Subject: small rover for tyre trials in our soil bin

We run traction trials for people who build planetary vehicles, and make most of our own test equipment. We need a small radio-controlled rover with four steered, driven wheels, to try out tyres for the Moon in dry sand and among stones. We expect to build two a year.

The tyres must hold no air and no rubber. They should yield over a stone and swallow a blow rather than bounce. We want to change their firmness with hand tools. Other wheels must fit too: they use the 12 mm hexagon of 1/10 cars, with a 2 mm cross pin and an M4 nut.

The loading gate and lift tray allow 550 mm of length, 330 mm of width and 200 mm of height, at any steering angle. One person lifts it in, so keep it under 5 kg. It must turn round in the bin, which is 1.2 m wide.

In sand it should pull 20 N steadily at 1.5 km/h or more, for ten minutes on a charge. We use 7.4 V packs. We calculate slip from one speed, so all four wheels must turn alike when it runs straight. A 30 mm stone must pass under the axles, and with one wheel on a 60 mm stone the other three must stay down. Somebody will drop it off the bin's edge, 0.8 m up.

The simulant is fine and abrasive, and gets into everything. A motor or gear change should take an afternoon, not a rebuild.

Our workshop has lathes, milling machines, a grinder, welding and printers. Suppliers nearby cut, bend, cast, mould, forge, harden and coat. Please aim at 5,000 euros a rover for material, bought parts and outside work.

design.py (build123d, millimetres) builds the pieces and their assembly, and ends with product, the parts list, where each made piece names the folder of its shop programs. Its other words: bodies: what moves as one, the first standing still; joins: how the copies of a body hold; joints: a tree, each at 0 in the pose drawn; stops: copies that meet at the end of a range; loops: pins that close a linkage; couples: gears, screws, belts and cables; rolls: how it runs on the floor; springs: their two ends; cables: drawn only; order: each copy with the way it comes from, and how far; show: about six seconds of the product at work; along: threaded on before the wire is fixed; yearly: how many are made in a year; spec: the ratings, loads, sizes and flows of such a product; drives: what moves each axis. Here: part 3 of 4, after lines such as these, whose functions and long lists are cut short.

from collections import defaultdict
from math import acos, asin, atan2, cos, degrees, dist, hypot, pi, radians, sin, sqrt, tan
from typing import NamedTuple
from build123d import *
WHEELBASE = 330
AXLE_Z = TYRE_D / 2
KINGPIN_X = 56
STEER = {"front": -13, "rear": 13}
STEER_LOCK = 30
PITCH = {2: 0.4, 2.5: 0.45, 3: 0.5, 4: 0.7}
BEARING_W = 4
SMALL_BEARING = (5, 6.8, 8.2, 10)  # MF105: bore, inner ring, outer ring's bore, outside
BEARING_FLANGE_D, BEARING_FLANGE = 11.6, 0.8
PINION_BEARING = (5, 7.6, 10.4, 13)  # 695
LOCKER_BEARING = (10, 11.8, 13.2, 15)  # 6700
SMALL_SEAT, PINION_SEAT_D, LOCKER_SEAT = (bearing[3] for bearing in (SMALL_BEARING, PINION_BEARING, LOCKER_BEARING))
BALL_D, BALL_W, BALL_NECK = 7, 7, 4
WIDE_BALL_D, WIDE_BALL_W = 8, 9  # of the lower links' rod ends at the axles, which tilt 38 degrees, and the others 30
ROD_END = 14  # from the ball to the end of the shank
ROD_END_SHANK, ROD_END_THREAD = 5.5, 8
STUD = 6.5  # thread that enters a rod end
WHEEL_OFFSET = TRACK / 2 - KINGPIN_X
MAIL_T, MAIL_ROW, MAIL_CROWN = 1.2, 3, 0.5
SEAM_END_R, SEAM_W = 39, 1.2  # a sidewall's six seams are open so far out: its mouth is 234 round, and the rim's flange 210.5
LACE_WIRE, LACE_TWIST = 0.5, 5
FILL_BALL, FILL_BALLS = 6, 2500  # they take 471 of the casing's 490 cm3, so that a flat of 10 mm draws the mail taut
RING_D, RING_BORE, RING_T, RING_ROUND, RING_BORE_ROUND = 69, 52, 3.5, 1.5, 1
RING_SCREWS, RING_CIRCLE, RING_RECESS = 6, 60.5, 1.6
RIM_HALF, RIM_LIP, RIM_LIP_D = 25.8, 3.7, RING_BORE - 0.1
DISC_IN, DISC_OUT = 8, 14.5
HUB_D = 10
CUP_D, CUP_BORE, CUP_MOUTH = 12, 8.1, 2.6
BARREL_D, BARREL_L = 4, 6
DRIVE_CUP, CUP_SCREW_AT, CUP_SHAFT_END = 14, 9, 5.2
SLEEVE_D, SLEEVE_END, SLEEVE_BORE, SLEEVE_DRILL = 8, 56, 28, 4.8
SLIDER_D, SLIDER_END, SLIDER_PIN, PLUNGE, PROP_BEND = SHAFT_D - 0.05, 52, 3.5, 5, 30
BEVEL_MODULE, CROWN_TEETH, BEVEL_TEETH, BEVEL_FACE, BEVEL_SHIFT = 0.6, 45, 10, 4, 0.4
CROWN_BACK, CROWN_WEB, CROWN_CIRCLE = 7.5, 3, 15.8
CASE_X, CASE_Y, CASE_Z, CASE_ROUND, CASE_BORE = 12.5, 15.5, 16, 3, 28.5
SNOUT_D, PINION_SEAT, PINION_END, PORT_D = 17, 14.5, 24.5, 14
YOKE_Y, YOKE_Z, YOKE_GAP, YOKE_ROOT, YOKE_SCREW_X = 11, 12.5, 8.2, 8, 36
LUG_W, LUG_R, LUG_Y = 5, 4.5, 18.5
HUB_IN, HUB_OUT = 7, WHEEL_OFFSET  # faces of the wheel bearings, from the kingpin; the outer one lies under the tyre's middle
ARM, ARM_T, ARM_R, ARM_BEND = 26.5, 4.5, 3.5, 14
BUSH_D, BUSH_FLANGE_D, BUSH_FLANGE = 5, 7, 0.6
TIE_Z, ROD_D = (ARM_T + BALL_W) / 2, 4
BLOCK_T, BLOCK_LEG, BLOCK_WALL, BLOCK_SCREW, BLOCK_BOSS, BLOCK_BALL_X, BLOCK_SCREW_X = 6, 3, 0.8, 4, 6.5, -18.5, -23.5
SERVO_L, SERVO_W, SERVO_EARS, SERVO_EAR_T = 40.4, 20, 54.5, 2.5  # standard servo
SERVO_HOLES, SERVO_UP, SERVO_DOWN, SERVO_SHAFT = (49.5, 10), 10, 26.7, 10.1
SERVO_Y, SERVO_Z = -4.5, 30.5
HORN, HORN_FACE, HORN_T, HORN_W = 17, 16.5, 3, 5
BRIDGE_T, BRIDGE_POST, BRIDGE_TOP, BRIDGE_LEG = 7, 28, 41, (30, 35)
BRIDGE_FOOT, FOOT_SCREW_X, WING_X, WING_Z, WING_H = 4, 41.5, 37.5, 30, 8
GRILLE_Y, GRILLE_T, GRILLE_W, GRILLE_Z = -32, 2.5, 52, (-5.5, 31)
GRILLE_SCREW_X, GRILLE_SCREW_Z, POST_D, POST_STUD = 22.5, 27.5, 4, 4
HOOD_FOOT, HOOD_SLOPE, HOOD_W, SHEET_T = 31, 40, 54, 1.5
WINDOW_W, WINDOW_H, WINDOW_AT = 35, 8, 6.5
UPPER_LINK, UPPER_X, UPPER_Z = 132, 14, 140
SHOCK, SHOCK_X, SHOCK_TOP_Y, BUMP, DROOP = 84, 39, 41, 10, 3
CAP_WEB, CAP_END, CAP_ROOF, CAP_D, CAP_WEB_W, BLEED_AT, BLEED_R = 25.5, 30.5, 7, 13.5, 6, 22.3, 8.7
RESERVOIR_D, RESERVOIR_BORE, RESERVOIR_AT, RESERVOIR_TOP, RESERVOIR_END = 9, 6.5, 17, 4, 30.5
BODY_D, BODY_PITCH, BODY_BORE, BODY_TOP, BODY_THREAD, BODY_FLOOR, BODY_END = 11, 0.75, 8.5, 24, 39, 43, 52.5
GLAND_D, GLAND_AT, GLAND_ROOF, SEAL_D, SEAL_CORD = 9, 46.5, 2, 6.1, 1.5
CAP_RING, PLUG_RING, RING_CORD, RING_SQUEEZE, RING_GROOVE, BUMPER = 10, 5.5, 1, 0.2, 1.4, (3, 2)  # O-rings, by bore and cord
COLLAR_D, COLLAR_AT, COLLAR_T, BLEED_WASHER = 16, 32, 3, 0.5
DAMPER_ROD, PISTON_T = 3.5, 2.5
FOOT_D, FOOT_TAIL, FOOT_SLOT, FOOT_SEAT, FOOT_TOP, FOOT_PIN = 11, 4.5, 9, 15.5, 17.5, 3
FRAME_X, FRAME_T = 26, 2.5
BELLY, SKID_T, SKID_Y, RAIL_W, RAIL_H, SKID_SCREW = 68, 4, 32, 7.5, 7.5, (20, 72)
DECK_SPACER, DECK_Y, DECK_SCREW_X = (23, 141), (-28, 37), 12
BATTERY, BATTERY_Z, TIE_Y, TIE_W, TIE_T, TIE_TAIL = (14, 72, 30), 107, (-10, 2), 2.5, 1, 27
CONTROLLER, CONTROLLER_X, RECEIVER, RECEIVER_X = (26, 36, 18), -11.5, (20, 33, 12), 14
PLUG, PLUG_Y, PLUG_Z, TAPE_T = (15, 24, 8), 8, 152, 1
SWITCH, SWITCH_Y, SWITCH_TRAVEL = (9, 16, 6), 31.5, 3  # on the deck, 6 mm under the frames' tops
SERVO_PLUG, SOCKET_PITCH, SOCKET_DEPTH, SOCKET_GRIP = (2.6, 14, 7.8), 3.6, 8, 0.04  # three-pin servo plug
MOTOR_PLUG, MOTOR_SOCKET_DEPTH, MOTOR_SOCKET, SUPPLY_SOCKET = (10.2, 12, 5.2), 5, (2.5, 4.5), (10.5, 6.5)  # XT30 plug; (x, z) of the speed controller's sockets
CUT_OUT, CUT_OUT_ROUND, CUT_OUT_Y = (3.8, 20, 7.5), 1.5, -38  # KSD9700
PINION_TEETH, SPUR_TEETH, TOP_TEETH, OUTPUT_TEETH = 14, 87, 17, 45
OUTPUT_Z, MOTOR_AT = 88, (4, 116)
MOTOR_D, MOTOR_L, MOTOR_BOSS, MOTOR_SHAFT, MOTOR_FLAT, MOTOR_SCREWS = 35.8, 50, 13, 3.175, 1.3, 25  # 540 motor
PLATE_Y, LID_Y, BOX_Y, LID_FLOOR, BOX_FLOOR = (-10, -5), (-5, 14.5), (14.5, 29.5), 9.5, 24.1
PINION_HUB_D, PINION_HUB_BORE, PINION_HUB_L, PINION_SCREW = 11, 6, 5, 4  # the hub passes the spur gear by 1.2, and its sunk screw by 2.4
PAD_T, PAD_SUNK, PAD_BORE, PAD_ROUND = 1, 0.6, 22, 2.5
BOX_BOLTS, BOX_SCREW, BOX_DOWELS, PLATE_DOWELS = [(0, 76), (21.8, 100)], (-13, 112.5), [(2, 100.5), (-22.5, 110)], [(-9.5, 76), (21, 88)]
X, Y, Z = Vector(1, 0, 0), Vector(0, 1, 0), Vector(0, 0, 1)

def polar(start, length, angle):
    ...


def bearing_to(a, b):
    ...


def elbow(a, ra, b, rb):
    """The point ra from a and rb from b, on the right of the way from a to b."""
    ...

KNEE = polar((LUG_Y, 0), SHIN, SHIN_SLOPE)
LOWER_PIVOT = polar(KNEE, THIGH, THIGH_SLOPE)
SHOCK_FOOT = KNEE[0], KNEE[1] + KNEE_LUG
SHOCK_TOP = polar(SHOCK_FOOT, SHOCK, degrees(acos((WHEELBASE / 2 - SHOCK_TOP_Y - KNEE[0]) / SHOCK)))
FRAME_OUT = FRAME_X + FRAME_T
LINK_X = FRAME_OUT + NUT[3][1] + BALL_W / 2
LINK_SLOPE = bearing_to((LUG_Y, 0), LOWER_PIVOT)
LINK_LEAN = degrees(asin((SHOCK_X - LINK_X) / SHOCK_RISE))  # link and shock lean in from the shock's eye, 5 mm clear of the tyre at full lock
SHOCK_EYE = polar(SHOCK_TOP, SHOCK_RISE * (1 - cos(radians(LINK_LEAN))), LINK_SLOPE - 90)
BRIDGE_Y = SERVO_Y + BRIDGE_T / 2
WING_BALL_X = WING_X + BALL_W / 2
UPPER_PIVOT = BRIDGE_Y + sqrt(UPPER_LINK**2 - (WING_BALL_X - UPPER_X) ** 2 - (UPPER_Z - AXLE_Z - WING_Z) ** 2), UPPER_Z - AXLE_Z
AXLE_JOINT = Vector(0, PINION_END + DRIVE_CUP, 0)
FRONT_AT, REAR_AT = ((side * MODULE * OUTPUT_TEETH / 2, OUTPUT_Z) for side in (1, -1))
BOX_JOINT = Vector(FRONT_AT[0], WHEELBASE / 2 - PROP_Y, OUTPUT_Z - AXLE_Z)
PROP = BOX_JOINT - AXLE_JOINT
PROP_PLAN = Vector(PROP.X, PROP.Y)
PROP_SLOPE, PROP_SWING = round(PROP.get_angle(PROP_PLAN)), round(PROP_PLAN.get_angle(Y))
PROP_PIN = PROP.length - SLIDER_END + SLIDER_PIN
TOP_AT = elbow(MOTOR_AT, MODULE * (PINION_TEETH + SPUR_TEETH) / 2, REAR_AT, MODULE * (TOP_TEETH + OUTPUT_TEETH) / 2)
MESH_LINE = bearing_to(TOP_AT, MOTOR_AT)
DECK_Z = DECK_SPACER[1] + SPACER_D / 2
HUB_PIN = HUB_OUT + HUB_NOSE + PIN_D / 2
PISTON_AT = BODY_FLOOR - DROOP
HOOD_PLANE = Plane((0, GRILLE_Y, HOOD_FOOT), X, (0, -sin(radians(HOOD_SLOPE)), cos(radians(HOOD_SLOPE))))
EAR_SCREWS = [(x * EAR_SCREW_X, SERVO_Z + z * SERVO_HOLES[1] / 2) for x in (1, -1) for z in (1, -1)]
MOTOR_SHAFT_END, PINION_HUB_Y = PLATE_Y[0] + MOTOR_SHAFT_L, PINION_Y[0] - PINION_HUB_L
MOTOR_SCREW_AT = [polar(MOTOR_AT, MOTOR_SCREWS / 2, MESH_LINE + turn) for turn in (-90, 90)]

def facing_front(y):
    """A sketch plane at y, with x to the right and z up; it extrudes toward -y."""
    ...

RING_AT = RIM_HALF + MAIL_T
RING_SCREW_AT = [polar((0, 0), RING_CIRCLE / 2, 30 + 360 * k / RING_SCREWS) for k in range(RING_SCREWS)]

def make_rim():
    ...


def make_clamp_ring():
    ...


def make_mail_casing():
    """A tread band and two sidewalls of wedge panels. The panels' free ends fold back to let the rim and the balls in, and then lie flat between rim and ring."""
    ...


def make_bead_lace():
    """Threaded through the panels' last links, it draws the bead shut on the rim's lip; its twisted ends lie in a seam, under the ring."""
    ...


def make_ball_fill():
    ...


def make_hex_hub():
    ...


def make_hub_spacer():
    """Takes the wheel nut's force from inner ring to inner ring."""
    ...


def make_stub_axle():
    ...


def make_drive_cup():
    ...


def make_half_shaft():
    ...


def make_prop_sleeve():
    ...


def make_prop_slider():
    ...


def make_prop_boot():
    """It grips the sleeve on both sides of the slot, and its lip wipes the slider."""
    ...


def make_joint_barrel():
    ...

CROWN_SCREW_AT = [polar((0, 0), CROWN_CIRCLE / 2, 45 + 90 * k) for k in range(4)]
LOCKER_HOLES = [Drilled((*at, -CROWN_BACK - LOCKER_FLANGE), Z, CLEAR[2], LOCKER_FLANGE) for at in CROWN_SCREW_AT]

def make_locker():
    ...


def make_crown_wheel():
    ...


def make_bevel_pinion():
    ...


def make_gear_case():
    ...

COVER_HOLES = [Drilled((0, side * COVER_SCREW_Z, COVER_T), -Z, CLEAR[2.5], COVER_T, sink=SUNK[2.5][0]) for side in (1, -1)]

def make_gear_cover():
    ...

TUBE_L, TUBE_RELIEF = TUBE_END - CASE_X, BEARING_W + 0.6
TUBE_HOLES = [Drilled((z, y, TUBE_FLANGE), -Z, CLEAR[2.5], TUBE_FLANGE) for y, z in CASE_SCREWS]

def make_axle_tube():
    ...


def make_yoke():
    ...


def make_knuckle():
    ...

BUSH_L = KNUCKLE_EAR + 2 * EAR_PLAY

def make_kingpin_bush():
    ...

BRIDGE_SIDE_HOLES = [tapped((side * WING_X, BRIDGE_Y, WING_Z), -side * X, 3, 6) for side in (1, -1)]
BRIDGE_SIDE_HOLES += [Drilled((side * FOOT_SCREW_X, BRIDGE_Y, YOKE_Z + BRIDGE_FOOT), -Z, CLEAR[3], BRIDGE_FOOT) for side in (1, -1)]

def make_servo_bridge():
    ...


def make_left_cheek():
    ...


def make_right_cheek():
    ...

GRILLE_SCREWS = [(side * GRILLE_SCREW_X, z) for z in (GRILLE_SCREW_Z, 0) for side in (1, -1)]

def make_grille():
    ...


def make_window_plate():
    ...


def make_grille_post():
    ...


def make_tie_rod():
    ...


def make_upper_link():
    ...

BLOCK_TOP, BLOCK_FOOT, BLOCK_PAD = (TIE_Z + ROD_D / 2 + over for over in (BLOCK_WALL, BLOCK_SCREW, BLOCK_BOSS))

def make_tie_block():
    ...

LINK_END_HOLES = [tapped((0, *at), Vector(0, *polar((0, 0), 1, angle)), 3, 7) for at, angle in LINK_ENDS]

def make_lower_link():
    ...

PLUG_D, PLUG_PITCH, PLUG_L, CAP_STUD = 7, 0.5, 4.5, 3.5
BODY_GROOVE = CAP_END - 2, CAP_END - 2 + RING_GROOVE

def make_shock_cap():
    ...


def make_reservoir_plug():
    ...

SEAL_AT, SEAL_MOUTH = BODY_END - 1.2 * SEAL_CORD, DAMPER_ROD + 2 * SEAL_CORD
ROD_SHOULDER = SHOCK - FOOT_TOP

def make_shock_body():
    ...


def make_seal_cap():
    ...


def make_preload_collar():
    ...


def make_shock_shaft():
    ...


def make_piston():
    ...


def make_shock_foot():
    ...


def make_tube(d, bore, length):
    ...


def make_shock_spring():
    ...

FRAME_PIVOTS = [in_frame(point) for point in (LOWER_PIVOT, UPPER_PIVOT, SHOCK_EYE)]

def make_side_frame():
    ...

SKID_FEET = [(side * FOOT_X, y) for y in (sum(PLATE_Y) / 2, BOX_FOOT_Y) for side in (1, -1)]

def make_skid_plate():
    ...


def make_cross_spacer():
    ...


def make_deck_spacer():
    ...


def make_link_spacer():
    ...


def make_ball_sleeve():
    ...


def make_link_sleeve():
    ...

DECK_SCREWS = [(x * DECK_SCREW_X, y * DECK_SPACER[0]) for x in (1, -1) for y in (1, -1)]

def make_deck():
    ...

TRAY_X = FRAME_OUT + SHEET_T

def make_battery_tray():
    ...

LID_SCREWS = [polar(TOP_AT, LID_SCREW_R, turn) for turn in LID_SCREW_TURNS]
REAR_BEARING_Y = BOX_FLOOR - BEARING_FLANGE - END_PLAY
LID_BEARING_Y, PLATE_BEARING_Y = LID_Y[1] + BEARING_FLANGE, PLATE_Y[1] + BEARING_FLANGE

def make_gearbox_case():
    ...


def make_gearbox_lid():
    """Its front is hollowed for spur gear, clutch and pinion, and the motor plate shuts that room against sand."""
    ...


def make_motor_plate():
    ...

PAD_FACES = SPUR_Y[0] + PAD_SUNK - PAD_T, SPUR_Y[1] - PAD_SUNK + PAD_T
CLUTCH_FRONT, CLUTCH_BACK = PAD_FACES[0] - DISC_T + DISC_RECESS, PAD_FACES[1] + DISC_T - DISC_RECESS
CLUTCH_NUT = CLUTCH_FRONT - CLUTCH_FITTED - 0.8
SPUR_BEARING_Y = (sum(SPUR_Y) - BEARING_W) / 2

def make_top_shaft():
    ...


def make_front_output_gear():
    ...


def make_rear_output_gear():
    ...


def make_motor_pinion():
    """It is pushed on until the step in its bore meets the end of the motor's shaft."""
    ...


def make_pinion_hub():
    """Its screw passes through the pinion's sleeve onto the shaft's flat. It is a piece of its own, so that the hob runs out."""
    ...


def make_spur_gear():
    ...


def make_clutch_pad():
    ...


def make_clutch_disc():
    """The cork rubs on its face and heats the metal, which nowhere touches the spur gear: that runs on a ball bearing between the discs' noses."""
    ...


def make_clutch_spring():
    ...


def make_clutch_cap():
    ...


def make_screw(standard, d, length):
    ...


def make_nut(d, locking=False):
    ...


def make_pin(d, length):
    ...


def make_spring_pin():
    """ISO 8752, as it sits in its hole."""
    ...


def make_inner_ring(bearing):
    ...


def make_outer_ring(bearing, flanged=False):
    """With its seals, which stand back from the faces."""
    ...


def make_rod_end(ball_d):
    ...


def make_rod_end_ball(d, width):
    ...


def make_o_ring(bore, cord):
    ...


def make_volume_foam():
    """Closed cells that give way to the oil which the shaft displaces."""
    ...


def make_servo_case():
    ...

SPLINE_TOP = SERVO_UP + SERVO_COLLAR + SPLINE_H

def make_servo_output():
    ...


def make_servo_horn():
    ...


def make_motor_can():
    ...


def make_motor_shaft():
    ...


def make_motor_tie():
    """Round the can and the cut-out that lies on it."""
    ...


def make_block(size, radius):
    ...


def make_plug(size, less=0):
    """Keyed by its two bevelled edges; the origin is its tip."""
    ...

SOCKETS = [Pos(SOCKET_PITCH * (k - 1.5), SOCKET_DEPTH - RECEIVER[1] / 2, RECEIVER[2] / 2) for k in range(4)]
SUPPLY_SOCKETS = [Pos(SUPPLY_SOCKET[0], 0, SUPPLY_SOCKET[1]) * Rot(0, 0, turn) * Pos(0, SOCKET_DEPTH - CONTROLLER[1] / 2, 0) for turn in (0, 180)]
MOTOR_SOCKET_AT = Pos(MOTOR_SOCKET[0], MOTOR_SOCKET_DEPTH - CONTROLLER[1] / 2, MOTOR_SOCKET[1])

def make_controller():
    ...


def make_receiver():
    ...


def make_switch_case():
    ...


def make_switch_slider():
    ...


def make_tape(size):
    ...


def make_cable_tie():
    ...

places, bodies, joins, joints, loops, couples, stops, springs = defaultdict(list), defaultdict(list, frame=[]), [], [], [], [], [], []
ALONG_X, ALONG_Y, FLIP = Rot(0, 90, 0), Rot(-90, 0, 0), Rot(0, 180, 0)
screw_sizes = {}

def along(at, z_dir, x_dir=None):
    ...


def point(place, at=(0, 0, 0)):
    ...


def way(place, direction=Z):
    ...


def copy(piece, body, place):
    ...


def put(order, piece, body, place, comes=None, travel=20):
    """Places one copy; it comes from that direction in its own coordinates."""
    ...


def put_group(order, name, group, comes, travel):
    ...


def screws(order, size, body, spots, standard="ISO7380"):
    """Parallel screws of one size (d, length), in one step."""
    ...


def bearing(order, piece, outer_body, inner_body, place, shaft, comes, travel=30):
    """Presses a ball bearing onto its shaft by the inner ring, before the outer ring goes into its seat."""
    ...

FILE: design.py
def fitted(order, piece, body, place, how, *to):
    """What is tied, stretched on or poured where it sits; to: (copy, join)."""
    name = copy(piece, body, place)
    order.append({"put": [name], "in_place": how})
    joins.extend([name, *other] for other in to)
    return name


def rod_end(order, body, ball_body, ball, toward, first=False, piece="Rod end"):
    """A rod end whose ball lies at the place ball, with its shank toward a point."""
    shank = (Vector(toward) - ball.position).normalized()
    place = along(ball.position, -shank, shank.cross(Vector(way(ball))))
    names = [copy(piece, body, place), copy(f"{piece} ball", ball_body, ball)]
    order.append({"put": names, **({} if first else {"from": way(place), "travel": STUD + 3})})
    return names


def joint(name, kind, on, place, axis=Z, moves=None, **more):
    joints.append({"name": name, "type": kind, "on": on, "moves": moves or name, "at": point(place), "axis": way(place, axis), **more})


def loop(first, second, place, axis=Z, **more):
    loops.append({"between": [first, second], "at": point(place), "axis": way(place, axis), **more})


def meshed(angle, centre, teeth, other, other_teeth):
    """The turn at which a gear meshes with one that stands at angle; the centres are (x, z)."""
    line = -bearing_to(centre, other)
    return line + 180 + 180 / other_teeth - (angle - line) * teeth / other_teeth


def on_shaft(at, y=0, turn=0):
    return Pos(at[0], y, at[1]) * ALONG_Y * Rot(0, 0, turn)


def build_shaft(piece, body, place, front):
    """A gearbox shaft with its two bearings; front: the y of the first one's flange."""
    order = []
    shaft = put(order, piece, body, place)
    for at in (place * Pos(0, 0, REAR_BEARING_Y), place * Pos(0, 0, front) * FLIP):
        bearing(order, "Flanged bearing", "frame", body, at, shaft, Z, 40)
    joint(body, "hinge", "frame", place)
    return order, shaft


def build_motor(turn):
    """The motor with its pinion and its cut-out."""
    order, hubbed, shaft = [], [], on_shaft(MOTOR_AT, turn=turn)
    can = copy("Motor", "frame", on_shaft(MOTOR_AT, PLATE_Y[0], -MESH_LINE - 90))
    order.append({"put": [can, copy("Motor shaft", "motor", shaft * Pos(0, 0, PLATE_Y[0]))]})
    pinion, hub = put(hubbed, "Motor pinion", "motor", shaft), shaft * Pos(0, 0, PINION_HUB_Y)
    put(hubbed, "Pinion hub", "motor", hub, -Z, 8)
    put_group(order, "motor pinion", hubbed, way(shaft), 12)
    screws(order, (2.5, PINION_SCREW), "motor", [hub * Pos(0, MOTOR_FLAT + PINION_SCREW, PINION_HUB_L / 2) * ALONG_Y], "ISO4026")
    cut_out = put(order, "Thermal cut-out", "frame", CUT_OUT_AT * Pos(0, 0, -CUT_OUT[2] / 2), -X, 10)
    fitted(order, "Motor tie", "frame", Pos(MOTOR_AT[0], CUT_OUT_Y, MOTOR_AT[1]), "tied", (can, "tie"), (cut_out, "tie"))
    joint("motor", "hinge", "frame", shaft)
    return order, pinion


def build_gearbox():
    order, lined, doweled = [], [], []
    top_turn = meshed(0, REAR_AT, OUTPUT_TEETH, TOP_AT, TOP_TEETH)
    top = on_shaft(TOP_AT, turn=top_turn)
    case = put(order, "Gearbox case", "frame", Pos())
    joins.extend([put(order, "Pin 2x8", "frame", on_shaft(at, BOX_Y[0] - 3), -Z), case, "press"] for at in BOX_DOWELS)
    meshing, rear_gear = build_shaft("Rear output gear", "rear output", on_shaft(REAR_AT), LID_BEARING_Y)
    group, top_gear = build_shaft("Top shaft", "top shaft", top, LID_BEARING_Y)
    put_group(meshing, "top shaft", group, list(Vector(TOP_AT[0] - REAR_AT[0], 0, TOP_AT[1] - REAR_AT[1]).normalized()), 15)
    put_group(order, "rear output", meshing, [0, -1, 0], 35)
    group, front_gear = build_shaft("Front output gear", "front output", on_shaft(FRONT_AT), PLATE_BEARING_Y)
    put_group(order, "front output", group, [0, -1, 0], 20)
    put(order, "Gearbox lid", "frame", Pos(), -Y, 60)
    screws(order, (3, 20), "frame", [on_shaft(BOX_SCREW, BOX_Y[1])], "ISO4762")

    put(order, "Clutch disc", "top shaft", top * Pos(0, 0, PAD_FACES[1]) * FLIP, Z, 35)
    spur = put(lined, "Spur gear", "top shaft", top)
    rings = [copy(f"Spur bearing {ring} ring", "top shaft", top * Pos(0, 0, SPUR_BEARING_Y)) for ring in ("outer", "inner")]
    lined.append({"put": rings, "from": way(top), "travel": 8})
    joins.append([rings[0], spur, "press"])  # this one is pressed by its outer ring, and slides onto its shaft
    for at, comes in ((PAD_FACES[0], -Z), (PAD_FACES[1] - PAD_T, Z)):
        joins.append([put(lined, "Clutch pad", "top shaft", top * Pos(0, 0, at), comes, 5), spur, "press"])
    put_group(order, "spur gear", lined, [0, -1, 0], 35)
    put(order, "Clutch disc", "top shaft", top * Pos(0, 0, PAD_FACES[0]), -Z, 25)
    put(order, "Clutch spring", "top shaft", top * Pos(0, 0, CLUTCH_FRONT) * FLIP, Z)
    put(order, "Washer M4", "top shaft", top * Pos(0, 0, CLUTCH_NUT), -Z, 10)
    put(order, "Lock nut M4", "top shaft", top * Pos(0, 0, CLUTCH_NUT) * FLIP, Z, 10)

    plate = put(doweled, "Motor plate", "frame", Pos())
    joins.extend([put(doweled, "Pin 2x8", "frame", on_shaft(at, PLATE_Y[0]), Z), plate, "press"] for at in PLATE_DOWELS)
    put_group(order, "motor plate", doweled, [0, -1, 0], 45)
    screws(order, (3, 40), "frame", [on_shaft(at, BOX_Y[1]) for at in BOX_BOLTS], "ISO4762")
    screws(order, (3, 14), "frame", [on_shaft(at, PLATE_Y[0]) * FLIP for at in LID_SCREWS], "ISO4762")
    joins.append([put(order, "Clutch cap", "frame", on_shaft(TOP_AT), -Z), plate, "press"])  # pulled off to set the nut
    group, pinion = build_motor(meshed(top_turn, TOP_AT, SPUR_TEETH, MOTOR_AT, PINION_TEETH))
    put_group(order, "motor", group, [0, -1, 0], 45)
    screws(order, (3, 8), "frame", [on_shaft(at, PLATE_Y[1]) for at in MOTOR_SCREW_AT], "ISO4762")

    couples.append({"follows": "rear output", "drive": "front output", "ratio": -1, "between": [rear_gear, front_gear]})
    couples.append({"follows": "top shaft", "drive": "rear output", "ratio": -OUTPUT_TEETH / TOP_TEETH, "between": [top_gear, rear_gear]})
    couples.append({"follows": "motor", "drive": "top shaft", "ratio": -SPUR_TEETH / PINION_TEETH, "between": [pinion, spur]})
    return order


def across(side, x, y, z):
    """A place on one side of the frame whose z points outward."""
    return along((side * x, y, z), side * X, Y)


def taped(order, piece, at, on, *with_it, tape_y=0):
    tape = put(order, f"{piece} tape", "frame", at * Pos(0, tape_y, 0), Z, 10)
    unit = put(order, piece, "frame", at * Pos(0, 0, TAPE_T), Z, 25)
    order[-1]["put"] += with_it
    joins.extend([[tape, on, "glue"], [unit, tape, "glue"]])
    return unit


DECK_TOP = DECK_Z + SHEET_T
CONTROLLER_AT, RECEIVER_AT = Pos(CONTROLLER_X, 0, DECK_TOP), Pos(RECEIVER_X, 0, DECK_TOP)
SWITCH_AT = Pos(RECEIVER_X, SWITCH_Y, DECK_TOP) * Rot(0, 0, 90)
PLUG_AT = along((TRAY_X, PLUG_Y, PLUG_Z), X, -Z)
CUT_OUT_AT = Pos(MOTOR_AT[0] - (MOTOR_D + CUT_OUT[0]) / 2, CUT_OUT_Y, MOTOR_AT[1])


def plugged(order, piece, unit, unit_at, sockets):
    """Plugs are held by their sprung contacts."""
    joins.extend([put(order, piece, "frame", unit_at * Pos(0, 0, TAPE_T) * at, -Y, 9), unit, "press"] for at in sockets)


def build_frame():
    order, decked = [], []
    put(order, "Skid plate", "frame", Pos())
    put_group(order, "gearbox", build_gearbox(), [0, 0, 1], 20)
    screws(order, (2.5, 10), "frame", [Pos(*at, BELLY) * FLIP for at in SKID_FEET], "ISO10642")
    for side, label in SIDES["front"].items():
        studded, (pivot_y, pivot_z) = [], FRAME_PIVOTS[0]
        put(studded, "Side frame", "frame", along((side * (FRAME_X + FRAME_T / 2) - FRAME_T / 2, 0, 0), X, Y))
        screws(studded, (3, 18), "frame", [across(side, FRAME_X, y, pivot_z) * FLIP for y in (pivot_y, -pivot_y)])
        for y in (pivot_y, -pivot_y):
            put(studded, "Nut M3", "frame", across(side, FRAME_OUT, y, pivot_z), Z)
        put_group(order, f"{label} side frame", studded, [side, 0, 0], 25)
        screws(order, (3, 8), "frame", [across(side, FRAME_OUT, y * SKID_SCREW[0], SKID_SCREW[1]) for y in (1, -1)])
    deck = put(decked, "Deck", "frame", Pos(0, 0, DECK_Z))
    for y in (1, -1):
        put(decked, "Deck spacer", "frame", across(1, 0, y * DECK_SPACER[0], DECK_SPACER[1]), -Y, 10)
        screws(decked, (2.5, 6), "frame", [Pos(*at, DECK_TOP) for at in DECK_SCREWS if at[1] * y > 0])
    put_group(order, "deck", decked, [0, 0, 1], 30)
    screws(order, (3, 8), "frame", [across(-1, FRAME_OUT, y * DECK_SPACER[0], DECK_SPACER[1]) for y in (1, -1)])
    tray = put(order, "Battery tray", "frame", Pos(), X)
    screws(order, (3, 10), "frame", [across(1, TRAY_X, y * DECK_SPACER[0], DECK_SPACER[1]) for y in (1, -1)])
    battery = put(order, "Battery", "frame", Pos(TRAY_X + BATTERY[0] / 2, 0, BATTERY_Z), X)
    for y in TIE_Y:
        fitted(order, "Cable tie", "frame", Pos(0, y, 0), "tied", (tray, "tie"), (battery, "tie"))
    taped(order, "Battery plug", PLUG_AT, tray, tape_y=-PLUG[1] / 4)
    controller = taped(order, "Speed controller", CONTROLLER_AT, deck)
    plugged(order, "Servo plug", taped(order, "Receiver", RECEIVER_AT, deck), RECEIVER_AT, SOCKETS[:3])
    plugged(order, "Servo plug", controller, CONTROLLER_AT, SUPPLY_SOCKETS)
    plugged(order, "Motor plug", controller, CONTROLLER_AT, [MOTOR_SOCKET_AT])
    taped(order, "Switch", SWITCH_AT, deck, copy("Switch slider", "switch", SWITCH_AT * Pos(0, 0, TAPE_T)))
    joint("switch", "slide", "frame", SWITCH_AT * Pos(0, 0, TAPE_T + SWITCH[2]), Y, range=[0, SWITCH_TRAVEL], holds_by=["Switch slider-1", "Switch-1"])
    stops.extend({"joint": "switch", "at": at, "between": ["Switch slider-1", "Switch-1"]} for at in (0, SWITCH_TRAVEL))
    return order


def pin_joint(order, name, body, cup):
    """Closes a universal joint: the pin goes through the cup and the greased barrel."""
    joins.append([put(order, "Pin 2x12", body, cup * ALONG_Y * Pos(0, 0, -CUP_D / 2), Z), name, "press"])

def steering_linkage(steer):
    """The tie block's place and the horn's, at a steering angle."""
    block = Pos(*polar((0, 0), ARM, steer - 90))
    ball = block.position + Vector(BLOCK_BALL_X, 0, BLOCK_PAD + BALL_W / 2)
    shaft, plane = (SERVO_L / 2 - SERVO_SHAFT, SERVO_Z), SERVO_Y - HORN_FACE - BALL_W / 2
    tip = elbow((ball.X, ball.Z), sqrt((2 * ROD_END) ** 2 - (ball.Y - plane) ** 2), shaft, HORN)
    return block, bearing_to(shaft, tip)


def servo_angle(end, steer):
    return round(steering_linkage(steer)[1] - steering_linkage(STEER[end])[1], 1)


SERVO_AT = along((SERVO_L / 2 - SERVO_SHAFT, SERVO_Y, SERVO_Z), -Y, X)


def build_axle(end, axle, sides):
    """Gear case, tubes, yokes, jointed shafts and knuckles."""
    order, borne, geared, body, locker_body, pinion_body = [], [], [], f"{end} axle", f"{end} locker", f"{end} pinion"
    put(order, "Gear case", body, axle)
    pinion = put(borne, "Bevel pinion", pinion_body, axle * along((0, 0, 0), -Y, -X))
    bearing(borne, "Pinion bearing", body, pinion_body, axle * Pos(0, PINION_SEAT, 0) * ALONG_Y, pinion, Z)
    put_group(order, pinion_body, borne, way(axle, -Y), 55)
    bearing(order, "Flanged bearing", body, pinion_body, axle * Pos(0, PINION_END, 0) * ALONG_Y * FLIP, pinion, -Z)  # the pinion is backed through the open port
    cover = axle * Location(facing_front(-CASE_Y))
    put(order, "Gear cover", body, cover, Z, 10)
    screws(order, (2.5, 5), body, [cover * Pos(hole.at) for hole in COVER_HOLES], "ISO10642")
    spool = axle * Rot(0, 90 * CROWN_SIDE[end], 0)
    locker = put(geared, "Locker", locker_body, spool)
    crown = put(geared, "Crown wheel", locker_body, spool, Z, 30)
    screws(geared, (2, 5), locker_body, [spool * Pos(hole.at) * FLIP for hole in LOCKER_HOLES], "ISO4762")
    for at in (spool, spool * FLIP):
        bearing(geared, "Locker bearing", body, locker_body, at * Pos(0, 0, CASE_X), locker, Z, 10)
    put_group(order, f"{end} crown wheel", geared, way(spool, -Z), 35)
    joint(pinion_body, "hinge", body, axle * Pos(0, PINION_SEAT + BEARING_W, 0), Y)
    joint(locker_body, "hinge", body, axle, X)
    couples.append({"follows": locker_body, "drive": pinion_body, "ratio": CROWN_SIDE[end] * BEVEL_TEETH / CROWN_TEETH, "between": [crown, pinion]})

    for side, label in sides.items():
        half, flip = f"{end} {label}", Rot(0, 90 - 90 * side, 0)
        wheel_body, knuckle_body = f"{half} wheel", f"{half} knuckle"
        tube_at, kingpin = axle * flip * Pos(CASE_X, 0, 0) * ALONG_X, axle * Pos(side * KINGPIN_X, 0, 0)
        steered = kingpin * Rot(0, 0, STEER[end])
        hub, jointed, hubbed = steered * flip * ALONG_X, [], []
        put(order, "Axle tube", body, tube_at, Z, 15)
        screws(order, (2.5, 8), body, [tube_at * Pos(hole.at) for hole in TUBE_HOLES], "ISO4762")
        yoke = put(order, "Yoke", body, axle * flip, X, 25)
        screws(order, (3, 6), body, [axle * along((side * YOKE_SCREW_X, -YOKE_Y, 0), -Y)])
        stub = put(hubbed, "Stub axle", wheel_body, hub)
        bearing(hubbed, "Flanged bearing", knuckle_body, wheel_body, hub * Pos(0, 0, HUB_IN), stub, Z, 65)
        put(hubbed, "Hub spacer", wheel_body, hub * Pos(0, 0, HUB_IN + BEARING_W), Z, 60)
        knuckle = put(hubbed, "Knuckle", knuckle_body, steered * flip, X, 75)
        bearing(hubbed, "Flanged bearing", knuckle_body, wheel_body, hub * Pos(0, 0, HUB_OUT) * FLIP, stub, -Z)
        joins.append([put(hubbed, "Pin 2x10", wheel_body, hub * Pos(0, 0, HUB_PIN) * ALONG_Y * Pos(0, 0, -HUB_D / 2), Z, 15), stub, "press"])
        shaft = put(jointed, "Half shaft", locker_body, kingpin * flip * ALONG_X)
        bearing(jointed, "Flanged bearing", body, locker_body, tube_at * Pos(0, 0, TUBE_L + BEARING_FLANGE) * FLIP, shaft, Z, 45)
        put(jointed, "Joint barrel", f"{half} barrel", hub * ALONG_X, Z, 10)
        put_group(jointed, f"{half} hub", hubbed, way(hub), 20)
        pin_joint(jointed, stub, wheel_body, hub)
        put_group(order, f"{half} shaft", jointed, way(tube_at), 60)
        for place in (kingpin * Pos(0, 0, YOKE_Z), kingpin * FLIP * Pos(0, 0, YOKE_Z)):
            put(order, "Kingpin bush", body, place, Z, 10)
            screws(order, (3, 8), body, [place * Pos(0, 0, BUSH_L + BUSH_FLANGE)])
        put(order, "Hex hub", wheel_body, hub, Z, 25)
        lock = [-STEER_LOCK - STEER[end], STEER_LOCK - STEER[end]]
        joint(knuckle_body, "hinge", body, kingpin, range=lock)
        stops.extend({"joint": knuckle_body, "at": at, "between": [knuckle, yoke]} for at in lock)
        joint(wheel_body, "hinge", knuckle_body, steered * Pos(side * (HUB_IN + HUB_OUT) / 2, 0, 0), X)
        joint(f"{half} barrel", "hinge", locker_body, kingpin, range=lock)
        loop(f"{half} barrel", wheel_body, hub * Pos(0, BARREL_D / 2, 0), Y)
    build_steering(order, end, axle, sides)
    return order


def build_steering(order, end, axle, sides):
    """Servo, horn, drag link, tie rods and the guard in front of them."""
    body, horn_body, tie_body, drag_body = f"{end} axle", f"{end} steering", f"{end} tie rods", f"{end} drag link"
    put(order, "Servo bridge", body, axle, Z)
    screws(order, (3, 8), body, [axle * Pos(hole.at) for hole in BRIDGE_SIDE_HOLES[2:]])
    block, horn_turn = steering_linkage(STEER[end])
    block, servo = axle * block, axle * SERVO_AT
    horn = servo * Rot(0, 0, horn_turn)
    order.append({"put": [copy("Servo", body, servo), copy("Servo output", horn_body, horn), copy("Servo horn", horn_body, horn)], "from": way(axle), "travel": 40})
    screws(order, (3, 5), horn_body, [horn * Pos(0, 0, HORN_FACE)])
    for side, piece in ((1, "Left cheek"), (-1, "Right cheek")):
        put(order, piece, body, axle, side * X)
        screws(order, (3, 14), body, [axle * along((x, SERVO_Y + BRIDGE_T, z), Y) for x, z in EAR_SCREWS if x * side > 0], "ISO4762")

    tied, dragged = [], []
    put(tied, "Tie block", tie_body, block)
    for z in (TIE_Z, -TIE_Z):
        put(tied, "Tie rod", tie_body, block * Pos(ROD_END - KINGPIN_X, 0, z) * ALONG_X, Z, 80)
        for side, label in sides.items():
            rod_end(tied, tie_body, f"{end} {label} knuckle", block * Pos(side * KINGPIN_X, 0, z), point(block, (0, 0, z)))
    for spot in (block * Pos(BLOCK_SCREW_X, 0, BLOCK_FOOT), block * FLIP * Pos(0, 0, BLOCK_FOOT)):
        screws(tied, (3, BLOCK_SCREW), tie_body, [spot], "ISO4026")
    block_ball, horn_ball = block * Pos(BLOCK_BALL_X, 0, BLOCK_PAD + BALL_W / 2), horn * Pos(HORN, 0, HORN_FACE + BALL_W / 2)
    drag = along(horn_ball.position, block_ball.position - horn_ball.position)
    rod_end(dragged, drag_body, horn_body, horn_ball, block_ball.position, first=True)
    screws(dragged, (3, 12), drag_body, [drag * Pos(0, 0, ROD_END + 6)], "ROD")
    rod_end(dragged, drag_body, tie_body, block_ball, horn_ball.position)
    put_group(tied, drag_body, dragged, way(axle), 15)
    screws(tied, (3, 12), tie_body, [block_ball * Pos(0, 0, BALL_W / 2)])
    put_group(order, tie_body, tied, way(axle, -Y), 30)
    screws(order, (3, 10), horn_body, [horn_ball * Pos(0, 0, BALL_W / 2)])
    for side, label in sides.items():
        screws(order, (3, 25), f"{end} {label} knuckle", [block * Pos(side * KINGPIN_X, 0, TIE_Z + BALL_W / 2)])
        put(order, "Lock nut M3", f"{end} {label} knuckle", block * Pos(side * KINGPIN_X, 0, -TIE_Z - BALL_W / 2) * FLIP, Z, 10)

    hood, grille = axle * Location(HOOD_PLANE), axle * Location(facing_front(GRILLE_Y))
    put(order, "Window plate", body, axle, Z)
    screws(order, (2.5, 5), body, [hood * Pos(side * GRILLE_SCREW_X, WINDOW_AT, SHEET_T) for side in sides])
    for side in sides:
        put(order, "Grille post", body, grille * Pos(side * GRILLE_SCREW_X, 0, 0) * FLIP, -Z, 30)
    put(order, "Grille", body, grille, Z, 10)
    screws(order, (2.5, 6), body, [grille * Pos(*at, GRILLE_T) for at in GRILLE_SCREWS])

    joint(horn_body, "hinge", body, servo * Pos(0, 0, SERVO_UP), range=[servo_angle(end, lock) for lock in (-STEER_LOCK, STEER_LOCK)])
    joint(tie_body, "hinge", f"{end} {sides[1]} knuckle", block * Pos(KINGPIN_X, 0, 0))
    loop(tie_body, f"{end} {sides[-1]} knuckle", block * Pos(-KINGPIN_X, 0, 0))
    joint(drag_body, "ball", horn_body, horn_ball)
    loop(drag_body, tie_body, block_ball, type="ball")


def build_prop_shaft(end, axle):
    order, output, pinion_body, hinge = [], f"{end} output", f"{end} pinion", PROP.cross(Z).normalized()
    upper, lower = axle * along(BOX_JOINT, PROP, hinge), axle * along(AXLE_JOINT, -PROP, hinge)
    cups = axle * along(BOX_JOINT, Y, X), axle * along(AXLE_JOINT, -Y, -X)
    sleeve_copy = put(order, "Prop sleeve", f"{end} prop sleeve", upper)
    slider = put(order, "Prop slider", f"{end} prop slider", lower, Z, 30)
    pin = put(order, "Spring pin", f"{end} prop slider", upper * Pos(0, 0, -PROP_PIN) * ALONG_Y * Pos(0, 0, -SLEEVE_D / 2), Z, 12)
    joins.append([pin, slider, "press"])
    fitted(order, "Prop boot", f"{end} prop sleeve", upper, "opened", (sleeve_copy, "press"))
    for cup, centre, barrel, body in zip(cups, (BOX_JOINT, AXLE_JOINT), ("upper", "lower"), (output, pinion_body)):
        put(order, "Joint barrel", f"{end} {barrel} barrel", axle * along(centre, hinge, PROP_PLAN), Z, 10)
        pin_joint(order, put(order, "Drive cup", body, cup, Z, 15), body, cup)
    joint(f"{end} upper barrel", "hinge", output, cups[0], Y, range=[-PROP_BEND - PROP_SWING, PROP_BEND - PROP_SWING])
    joint(f"{end} prop sleeve", "hinge", f"{end} upper barrel", upper, X, range=[-PROP_BEND - PROP_SLOPE, PROP_BEND - PROP_SLOPE])
    joint(f"{end} prop slider", "slide", f"{end} prop sleeve", upper * Pos(0, 0, -PROP_PIN), -Z, range=[-PLUNGE, PLUNGE])
    stops.extend({"joint": f"{end} prop slider", "at": at, "between": [pin, sleeve_copy]} for at in (-PLUNGE, PLUNGE))
    joint(f"{end} lower barrel", "hinge", f"{end} prop slider", lower, X, range=[PROP_SLOPE - PROP_BEND, PROP_SLOPE + PROP_BEND])
    for side in (1, -1):  # the cross pin bears at both of its ends
        loop(f"{end} lower barrel", pinion_body, cups[1] * Pos(0, side * CUP_D / 2, 0), Y)
    return order, [cup * Pos(0, CUP_D / 2, CUP_SCREW_AT) * ALONG_Y for cup in cups]


def build_shock(half, top, ball):
    """top: the place of the upper eye, z down the shock and x toward the reservoir."""
    order, capped, shut, rodded, body, rod_body = [], [], [], [], f"{half} shock", f"{half} shock shaft"
    reservoir, bleed = top * Pos(RESERVOIR_AT, 0, 0), top * along((-BLEED_R, 0, BLEED_AT), -X)
    tube = put(order, "Shock body", body, top)  # it is filled with 2 ml of silicone oil, 350 cSt, which is no piece
    put(order, "Preload collar", body, top, -Z, 15)
    fitted(order, "Cap seal", body, top * Pos(0, 0, sum(BODY_GROOVE) / 2), "opened")
    shaft = put(rodded, "Shock shaft", rod_body, top)
    piston = put(rodded, "Piston", rod_body, top, -Z, 10)
    put(rodded, "Nut M2.5", rod_body, top * Pos(0, 0, PISTON_AT - PISTON_T) * FLIP, Z, 10)
    put_group(order, rod_body, rodded, way(top, -Z), 60)
    put(order, "Shock seal", body, top * Pos(0, 0, (SEAL_AT + BODY_END) / 2), Z, 25)
    gland = put(order, "Seal cap", body, top, Z, 30)
    bumper = put(order, "Bump stop", rod_body, top * Pos(0, 0, ROD_SHOULDER - BUMPER[1] / 2), Z, 15)
    joins.append([bumper, shaft, "press"])
    put(capped, "Shock cap", body, top)
    screws(capped, (3, 10), body, [top * Pos(0, 0, ROD_END + CAP_STUD - 10) * FLIP], "ISO4026")
    rod_end(capped, body, "frame", ball, point(top, Z))
    put(capped, "Volume foam", body, reservoir, Z, 30)
    put(shut, "Reservoir plug", body, reservoir)
    fitted(shut, "Plug seal", body, reservoir * Pos(0, 0, RESERVOIR_END - RING_GROOVE / 2), "opened")
    put_group(capped, f"{half} reservoir plug", shut, way(top), 10)
    put_group(order, f"{half} shock cap", capped, way(top, -Z), 15)
    put(order, "Bleed washer", body, bleed, Z, 5)
    screws(order, (2.5, 5), body, [bleed * Pos(0, 0, BLEED_WASHER)])
    spring = put(order, "Shock spring", body, top * Pos(0, 0, COLLAR_AT + COLLAR_T), Z, 50)
    foot_at = top * Pos(0, 0, SHOCK) * FLIP * Rot(0, 0, 90)
    foot = put(order, "Shock foot", rod_body, foot_at, -Z, 12)
    joint(rod_body, "hinge", f"{half} lower link", foot_at, X)
    joint(body, "slide", rod_body, top * Pos(0, 0, BODY_FLOOR), -Z, range=[-BUMP, DROOP], lifted=True)  # at full droop the wheel hangs 8 mm below the floor's level
    loop("frame", body, ball, type="ball")
    stops.append({"joint": body, "at": DROOP, "between": [piston, tube]})
    stops.append({"joint": body, "at": -BUMP, "between": [bumper, gland]})
    springs.append({"copy": spring, "from": [body, point(top, (0, 0, COLLAR_AT + COLLAR_T))], "to": [rod_body, point(top, (0, 0, SHOCK - FOOT_SEAT))]})
    return order, foot, foot_at


def build_suspension(order, end, axle, sides):
    """Four links and two shocks, whose own stops end every move: the axle rises 26 mm, drops 8 and rolls 27 degrees each way."""
    body, face, paired = f"{end} axle", Pos(0, 0, BALL_W / 2), []
    put(paired, "Link spacer", "frame", axle * across(1, 0, *UPPER_PIVOT))
    for side, label in sides.items():
        link, linked = f"{end} {label} upper link", []
        low, high = axle * across(side, WING_BALL_X, BRIDGE_Y, WING_Z), axle * across(side, UPPER_X, *UPPER_PIVOT)
        screws(paired, (3, 16), "frame", [high * face * Pos(0, 0, 4)], "ISO4026")
        put(linked, "Upper link", link, along(low.position, high.position - low.position) * Pos(0, 0, ROD_END))
        rod_end(linked, link, body, low, high.position)
        rod_end(linked, link, "frame", high, low.position)
        put_group(paired, link, linked, way(high), 15)
        put(paired, "Link sleeve", "frame", high * face, Z, 10)
        joint(link, "ball", "frame", high)
        loop(link, body, low, type="ball")
    put_group(order, f"{end} upper links", paired, way(axle, Z - Y * 0.6), 30)
    for side in sides:
        screws(order, (3, 6), "frame", [axle * across(side, FRAME_OUT, *UPPER_PIVOT)])
        screws(order, (3, 12), body, [axle * across(side, WING_BALL_X, BRIDGE_Y, WING_Z) * face])
    put(order, "Cross spacer", "frame", axle * across(1, 0, *SHOCK_EYE), Y, 20)
    for side in sides:
        screws(order, (3, 30), "frame", [axle * across(side, FRAME_X + 22, *SHOCK_EYE)], "ROD")
        put(order, "Ball sleeve", "frame", axle * across(side, FRAME_OUT, *SHOCK_EYE), Z, 25)
    for side, label in sides.items():
        half, linked = f"{end} {label}", []
        lean = Rot(LINK_SLOPE, 0, 0) * Rot(0, side * LINK_LEAN, 0) * Rot(-LINK_SLOPE, 0, 0)
        link, bar = f"{half} lower link", axle * Pos(side * LINK_X, LUG_Y, 0) * lean * Pos(0, -LUG_Y, 0)
        low, high, eye = (axle * across(side, x, *at) for x, at in ((LINK_X, (LUG_Y, 0)), (LINK_X, LOWER_PIVOT), (SHOCK_X, SHOCK_EYE)))
        put(linked, "Lower link", link, bar)
        for hole, ball, ball_body, piece in zip(LINK_END_HOLES, (low, high), (body, "frame"), ("Wide rod end", "Rod end")):
            screws(linked, (3, 12), link, [bar * along(Vector(hole.at) - hole.along * 6, -hole.along)], "ROD")
            rod_end(linked, link, ball_body, ball, point(bar, (0, *KNEE)), piece=piece)
        down = Vector(0, *SHOCK_FOOT) - Vector(0, *SHOCK_TOP)
        top = bar * along((0, *SHOCK_TOP), down, down.cross(X))
        shock, foot, foot_at = build_shock(half, top, eye)
        put_group(linked, f"{half} shock", shock, way(top, -Z), 25)
        joins.append([put(linked, "Pin 3x10", f"{half} shock shaft", foot_at * ALONG_X * Pos(0, 0, -5), Z, 15), foot, "press"])
        put_group(order, link, linked, way(low), 25)
        screws(order, (3, 14), body, [low * Pos(0, 0, WIDE_BALL_W / 2)])
        for ball in (high, eye):
            put(order, "Lock nut M3", "frame", ball * face, Z, 10)
        joint(link, "ball", "frame", high)
        if side == 1:
            joint(body, "ball", link, low)
        else:
            loop(link, body, low, type="ball")


def build_wheel(body, wheel):
    order = []
    rim = put(order, "Rim", body, wheel)
    casing = fitted(order, "Mail casing", body, wheel, "opened")  # at its seams
    for face in (wheel * FLIP, wheel):
        if face is wheel:
            fitted(order, "Ball fill", body, wheel, "poured")
        fitted(order, "Bead lace", body, face * Pos(0, 0, RIM_HALF + MAIL_T / 2), "threaded", (rim, "tie"), (casing, "tie"))
        put(order, "Clamp ring", body, face * Pos(0, 0, RING_AT), Z, 10)
        screws(order, (2.5, 8), body, [face * Pos(*at, RING_AT + RING_T - RING_RECESS) for at in RING_SCREW_AT])
    return order


AXLES = {"front": Pos(0, -WHEELBASE / 2, AXLE_Z), "rear": Rot(0, 0, 180) * Pos(0, -WHEELBASE / 2, AXLE_Z)}
SIDES = {"front": {1: "left", -1: "right"}, "rear": {1: "right", -1: "left"}}
CROWN_SIDE = {"front": 1, "rear": -1}  # the rear crown wheel goes in from the other side, since its propeller shaft turns the other way


def build_rover():
    order = build_frame()
    for end, axle in AXLES.items():
        prop, set_screws = build_prop_shaft(end, axle)
        put_group(order, f"{end} prop shaft", prop, way(axle, -Y), 50)
        put_group(order, f"{end} axle", build_axle(end, axle, SIDES[end]), way(axle, -Y), 40)
        for body, spot in zip((f"{end} output", f"{end} pinion"), set_screws):
            screws(order, (3, 4), body, [spot], "ISO4026")
        build_suspension(order, end, axle, SIDES[end])
    for end, axle in AXLES.items():
        for side, label in SIDES[end].items():
            body = f"{end} {label} wheel"
            wheel = axle * Pos(side * KINGPIN_X, 0, 0) * Rot(0, 0, STEER[end]) * Rot(0, 90 - 90 * side, 0) * ALONG_X * Pos(0, 0, WHEEL_OFFSET)
            put_group(order, body, build_wheel(body, wheel), way(wheel), 80)
            put(order, "Lock nut M4", body, wheel * Pos(0, 0, DISC_OUT), Z, 25)
    return order


ORDER = build_rover()


def copies(piece, part):
    return [place * part for place in places[piece]]


def screw_copies(piece):
    return copies(piece, make_screw(*screw_sizes[piece]))


if __name__ == "__main__":
    assembly = Compound(children=[
        *copies("Rim", make_rim()),  # Rim
        *copies("Clamp ring", make_clamp_ring()),  # Clamp ring
        *copies("Hex hub", make_hex_hub()),  # Hex hub
        *copies("Hub spacer", make_hub_spacer()),  # Hub spacer
        *copies("Stub axle", make_stub_axle()),  # Stub axle
        *copies("Half shaft", make_half_shaft()),  # Half shaft
        *copies("Joint barrel", make_joint_barrel()),  # Joint barrel
        *copies("Locker", make_locker()),  # Locker
        *copies("Gear case", make_gear_case()),  # Gear case
        *copies("Gear cover", make_gear_cover()),  # Gear cover
        *copies("Axle tube", make_axle_tube()),  # Axle tube
        *copies("Yoke", make_yoke()),  # Yoke
        *copies("Knuckle", make_knuckle()),  # Knuckle
        *copies("Kingpin bush", make_kingpin_bush()),  # Kingpin bush
        *copies("Servo bridge", make_servo_bridge()),  # Servo bridge
        *copies("Left cheek", make_left_cheek()),  # Left cheek
        *copies("Right cheek", make_right_cheek()),  # Right cheek
        *copies("Grille", make_grille()),  # Grille
        *copies("Grille post", make_grille_post()),  # Grille post
        *copies("Window plate", make_window_plate()),  # Window plate
        *copies("Tie rod", make_tie_rod()),  # Tie rod
        *copies("Tie block", make_tie_block()),  # Tie block
        *copies("Upper link", make_upper_link()),  # Upper link
        *copies("Lower link", make_lower_link()),  # Lower link
        *copies("Shock body", make_shock_body()),  # Shock body
        *copies("Shock cap", make_shock_cap()),  # Shock cap
        *copies("Reservoir plug", make_reservoir_plug()),  # Reservoir plug
        *copies("Seal cap", make_seal_cap()),  # Seal cap
        *copies("Preload collar", make_preload_collar()),  # Preload collar
        *copies("Shock shaft", make_shock_shaft()),  # Shock shaft
        *copies("Piston", make_piston()),  # Piston
        *copies("Shock foot", make_shock_foot()),  # Shock foot
        *copies("Shock spring", make_shock_spring()),  # Shock spring
        *copies("Side frame", make_side_frame()),  # Side frame
        *copies("Skid plate", make_skid_plate()),  # Skid plate
        *copies("Cross spacer", make_cross_spacer()),  # Cross spacer
        *copies("Deck spacer", make_deck_spacer()),  # Deck spacer
        *copies("Link spacer", make_link_spacer()),  # Link spacer
        *copies("Ball sleeve", make_ball_sleeve()),  # Ball sleeve
        *copies("Link sleeve", make_link_sleeve()),  # Link sleeve
        *copies("Deck", make_deck()),  # Deck
        *copies("Battery tray", make_battery_tray()),  # Battery tray
        *copies("Gearbox case", make_gearbox_case()),  # Gearbox case
        *copies("Gearbox lid", make_gearbox_lid()),  # Gearbox lid
        *copies("Motor plate", make_motor_plate()),  # Motor plate
        *copies("Motor pinion", make_motor_pinion()),  # Motor pinion
        *copies("Pinion hub", make_pinion_hub()),  # Pinion hub
        *copies("Spur gear", make_spur_gear()),  # Spur gear
        *copies("Top shaft", make_top_shaft()),  # Top shaft
        *copies("Front output gear", make_front_output_gear()),  # Front output gear
        *copies("Rear output gear", make_rear_output_gear()),  # Rear output gear
        *copies("Clutch disc", make_clutch_disc()),  # Clutch disc
        *copies("Clutch pad", make_clutch_pad()),  # Clutch pad
        *copies("Clutch spring", make_clutch_spring()),  # Clutch spring
        *copies("Clutch cap", make_clutch_cap()),  # Clutch cap
        *copies("Drive cup", make_drive_cup()),  # Drive cup
        *copies("Prop sleeve", make_prop_sleeve()),  # Prop sleeve
        *copies("Prop slider", make_prop_slider()),  # Prop slider
        *copies("Prop boot", make_prop_boot()),  # Prop boot
        *copies("Mail casing", make_mail_casing()),  # Mail casing
        *copies("Bead lace", make_bead_lace()),  # Bead lace
        *copies("Ball fill", make_ball_fill()),  # Ball fill
        *copies("Crown wheel", make_crown_wheel()),  # Crown wheel
        *copies("Bevel pinion", make_bevel_pinion()),  # Bevel pinion
        *copies("Rod end", make_rod_end(BALL_D)),  # Rod end
        *copies("Rod end ball", make_rod_end_ball(BALL_D, BALL_W)),  # Rod end ball
        *copies("Wide rod end", make_rod_end(WIDE_BALL_D)),  # Wide rod end
        *copies("Wide rod end ball", make_rod_end_ball(WIDE_BALL_D, WIDE_BALL_W)),  # Wide rod end ball
        *copies("Volume foam", make_volume_foam()),  # Volume foam
        *copies("Servo output", make_servo_output()),  # Servo output
        *copies("Servo horn", make_servo_horn()),  # Servo horn
        *copies("Motor shaft", make_motor_shaft()),  # Motor shaft
        *copies("Receiver", make_receiver()),  # Receiver
        *copies("Servo plug", make_plug(SERVO_PLUG)),  # Servo plug
        *copies("Motor plug", make_plug(MOTOR_PLUG)),  # Motor plug
        *copies("Switch slider", make_switch_slider()),  # Switch slider
        *copies("Cable tie", make_cable_tie()),  # Cable tie
        *copies("Motor tie", make_motor_tie()),  # Motor tie
        *copies("Thermal cut-out", make_block(CUT_OUT, CUT_OUT_ROUND)),  # Thermal cut-out
        *copies("Shock seal", make_o_ring(DAMPER_ROD, SEAL_CORD)),  # Shock seal
        *copies("Cap seal", make_o_ring(CAP_RING, RING_CORD)),  # Cap seal
        *copies("Plug seal", make_o_ring(PLUG_RING, RING_CORD)),  # Plug seal
        *copies("Bump stop", make_o_ring(*BUMPER)),  # Bump stop
        *copies("Bleed washer", make_tube(6, 2.7, BLEED_WASHER)),  # Bleed washer
        *copies("Servo", make_servo_case()),  # Servo
        *copies("Motor", make_motor_can()),  # Motor
        *copies("Speed controller", make_controller()),  # Speed controller
        *copies("Switch", make_switch_case()),  # Switch
        *copies("Battery", make_block(BATTERY, 1.6)),  # Battery
        *copies("Battery plug", make_block(PLUG, 1.5)),  # Battery plug
        *copies("Battery plug tape", make_tape((PLUG[0], PLUG[1] / 2 + 3))),  # Battery plug tape
        *copies("Speed controller tape", make_tape(CONTROLLER)),  # Speed controller tape
        *copies("Receiver tape", make_tape(RECEIVER)),  # Receiver tape
        *copies("Switch tape", make_tape(SWITCH)),  # Switch tape
        *copies("Flanged bearing outer ring", make_outer_ring(SMALL_BEARING, flanged=True)),  # Flanged bearing outer ring
        *copies("Flanged bearing inner ring", make_inner_ring(SMALL_BEARING)),  # Flanged bearing inner ring
        *copies("Pinion bearing outer ring", make_outer_ring(PINION_BEARING)),  # Pinion bearing outer ring
        *copies("Pinion bearing inner ring", make_inner_ring(PINION_BEARING)),  # Pinion bearing inner ring
        *copies("Locker bearing outer ring", make_outer_ring(LOCKER_BEARING)),  # Locker bearing outer ring
        *copies("Locker bearing inner ring", make_inner_ring(LOCKER_BEARING)),  # Locker bearing inner ring
        *copies("Spur bearing outer ring", make_outer_ring(SMALL_BEARING)),  # Spur bearing outer ring
        *copies("Spur bearing inner ring", make_inner_ring(SMALL_BEARING)),  # Spur bearing inner ring
        *copies("Spring pin", make_spring_pin()),  # Spring pin
        *copies("Pin 2x8", make_pin(2, 8)),  # Pin 2x8
        *copies("Pin 2x10", make_pin(2, 10)),  # Pin 2x10
        *copies("Pin 2x12", make_pin(2, 12)),  # Pin 2x12
        *copies("Pin 3x10", make_pin(3, 10)),  # Pin 3x10
        *copies("Washer M4", make_tube(9, 4.3, 0.8)),  # Washer M4
        *copies("Nut M2.5", make_nut(2.5)),  # Nut M2.5
        *copies("Nut M3", make_nut(3)),  # Nut M3
        *copies("Lock nut M3", make_nut(3, locking=True)),  # Lock nut M3
        *copies("Lock nut M4", make_nut(4, locking=True)),  # Lock nut M4
        *screw_copies("Countersunk screw M2.5x5"),  # Countersunk screw M2.5x5
        *screw_copies("Countersunk screw M2.5x10"),  # Countersunk screw M2.5x10
        *screw_copies("Set screw M2.5x4"),  # Set screw M2.5x4
        *screw_copies("Set screw M3x4"),  # Set screw M3x4
        *screw_copies("Set screw M3x10"),  # Set screw M3x10
        *screw_copies("Set screw M3x16"),  # Set screw M3x16
        *screw_copies("Cap screw M2x5"),  # Cap screw M2x5
        *screw_copies("Cap screw M2.5x8"),  # Cap screw M2.5x8
        *screw_copies("Cap screw M3x8"),  # Cap screw M3x8
        *screw_copies("Cap screw M3x14"),  # Cap screw M3x14
        *screw_copies("Cap screw M3x20"),  # Cap screw M3x20
        *screw_copies("Cap screw M3x40"),  # Cap screw M3x40
        *screw_copies("Button screw M2.5x5"),  # Button screw M2.5x5
        *screw_copies("Button screw M2.5x6"),  # Button screw M2.5x6
        *screw_copies("Button screw M2.5x8"),  # Button screw M2.5x8
        *screw_copies("Button screw M3x5"),  # Button screw M3x5
        *screw_copies("Button screw M3x6"),  # Button screw M3x6
        *screw_copies("Button screw M3x8"),  # Button screw M3x8
        *screw_copies("Button screw M3x10"),  # Button screw M3x10
        *screw_copies("Button screw M3x12"),  # Button screw M3x12
        *screw_copies("Button screw M3x14"),  # Button screw M3x14
        *screw_copies("Button screw M3x18"),  # Button screw M3x18
        *screw_copies("Button screw M3x25"),  # Button screw M3x25
        *screw_copies("Stud M3x12"),  # Stud M3x12
        *screw_copies("Stud M3x30"),  # Stud M3x30
    ])


# ================================================================ product
def made(material, finish, *names):
    return {name: {"folder": name.lower().replace(" ", "_"), "material": material, "finish": finish} for name in names}


def bought(name, material, finish, grams, *threads):
    return {"bought": name, "material": material, "finish": finish, "grams": grams, **({"threads": list(threads)} if threads else {})}


def thread(male, d, start, end, pitch=None):
    """start, end: a point, or a height on the piece's axis."""
    start, end = (list(at) if isinstance(at, tuple) else [0, 0, at] for at in (start, end))
    return {"male": male, "d": d, "pitch": pitch or PITCH[d], "from": start, "to": end}


# No link has to stretch or open to pass the rim. Outside the ring 6 mm of each seam stay open, where a ball would need 9.4.
MAIL = f"tyre casing 127 x 65 of welded stainless chainmail with 4 mm links, made to measure: a tread band and two sidewalls of six wedge panels, their seams left open from the bead out to a circle of {2 * SEAM_END_R} mm, and a link snipped out for each of the {2 * RING_SCREWS} ring screws"
BEVEL_SET = f"bevel gear set {CROWN_TEETH}/{BEVEL_TEETH}, module {BEVEL_MODULE}, hardened steel"
BALL_LINK = "rod end M3 with 7 mm hollow ball"
WIDE_BALL_LINK = "high-angle rod end M3 with 8 mm hollow ball"
SERVO = "digital hobby servo standard 60 g, steel gears, 6 V, 2 N m and 2.5 A stalled, with 25-tooth metal horn"
MOTOR = "brushed DC motor 540 in a closed can without cooling windows, 55 turns, 7.2 V, 8000 rpm, 0.12 N m and 15 A stalled"
SLIDE_SWITCH = "inline slide switch of the speed controller, 12 V 0.5 A"

PIECES = {
    **made("aluminium 6061-T6", "aluminium", "Rim", "Hex hub", "Hub spacer", "Gear case", "Gear cover", "Axle tube", "Yoke", "Knuckle", "Servo bridge", "Left cheek", "Right cheek", "Grille", "Grille post", "Tie block", "Lower link"),
    **made("aluminium 6061-T6", "aluminium", "Shock body", "Shock cap", "Reservoir plug", "Seal cap", "Preload collar", "Shock foot"),
    **made("aluminium 6061-T6", "aluminium", "Side frame", "Cross spacer", "Deck spacer", "Link spacer", "Ball sleeve", "Link sleeve", "Gearbox case", "Gearbox lid", "Motor plate", "Clutch disc"),
    **made("aluminium 6061-T6", "#8c1420 anodised aluminium", "Clamp ring"),
    **made("aluminium 7075-T6", "aluminium", "Tie rod", "Upper link"),
    **made("aluminium 5052-H32", "aluminium", "Window plate", "Deck", "Battery tray"),
    **made("alloy steel 42CrMo4", "blackened steel", "Stub axle", "Half shaft", "Locker", "Drive cup", "Prop sleeve", "Prop slider"),
    **made("alloy steel 42CrMo4", "steel", "Joint barrel"),
    **made("case-hardening steel 16MnCr5", "steel", "Top shaft", "Front output gear", "Rear output gear"),
    **made("free-cutting steel 11SMnPb30", "blackened steel", "Pinion hub"),
    **made("stainless steel 303", "stainless steel", "Shock shaft"),
    **made("spring steel", "zinc steel", "Shock spring"),
    **made("spring steel", "blackened steel", "Clutch spring"),
    **made("brass C360", "brass", "Kingpin bush", "Motor pinion"),
    **made("acetal (POM)", "black plastic", "Skid plate", "Spur gear", "Clutch cap"),
    **made("acetal (POM)", "white plastic", "Piston"),
    **made("cork", "cork", "Clutch pad"),
    "Mail casing": {**bought(MAIL, "stainless steel chainmail fabric", "#77736a tumbled stainless steel", 135), "flexible": True},
    "Bead lace": {**bought(f"soft stainless lacing wire, {LACE_WIRE} mm", "stainless steel 304", "stainless steel", 0.3), "flexible": True},
    "Ball fill": bought(f"{FILL_BALLS} acetal balls of {FILL_BALL} mm", "acetal (POM)", "white plastic", round(0.16 * FILL_BALLS)),
    "Crown wheel": bought(BEVEL_SET, "hardened steel", "steel", 10, *[thread(False, 2, (*at, -CROWN_BACK), (*at, CROWN_WEB - CROWN_BACK)) for at in CROWN_SCREW_AT]),
    "Bevel pinion": bought(BEVEL_SET, "hardened steel", "steel", 4.6),
    "Rod end": bought(BALL_LINK, "aluminium", "aluminium", 0.7, thread(False, 3, -ROD_END, ROD_END_THREAD - ROD_END)),
    "Rod end ball": bought(BALL_LINK, "stainless steel", "chrome", 1.1),
    "Wide rod end": bought(WIDE_BALL_LINK, "aluminium", "aluminium", 0.8, thread(False, 3, -ROD_END, ROD_END_THREAD - ROD_END)),
    "Wide rod end ball": bought(WIDE_BALL_LINK, "stainless steel", "chrome", 1.7),
    **{name: {"bought": f"ORING {bore}x{cord}"} for name, (bore, cord) in (("Shock seal", (DAMPER_ROD, SEAL_CORD)), ("Cap seal", (CAP_RING, RING_CORD)), ("Plug seal", (PLUG_RING, RING_CORD)), ("Bump stop", BUMPER))},
    "Bleed washer": {"bought": "NYLON M2.5"},
    "Prop boot": bought("dust boot for a 5 mm sliding shaft, 10.4 x 30, nitrile rubber", "nitrile rubber", "black rubber", 1),
    "Volume foam": bought("closed-cell foam insert for shock absorbers, 6 x 20", "foam", "black rubber", 0.1),
    "Servo": bought(SERVO, "PA6-GF30", "#38206c plastic", 58),
    "Servo output": bought(SERVO, "steel", "steel", 1.2, thread(False, 3, SPLINE_TOP, SPLINE_TOP - 5)),
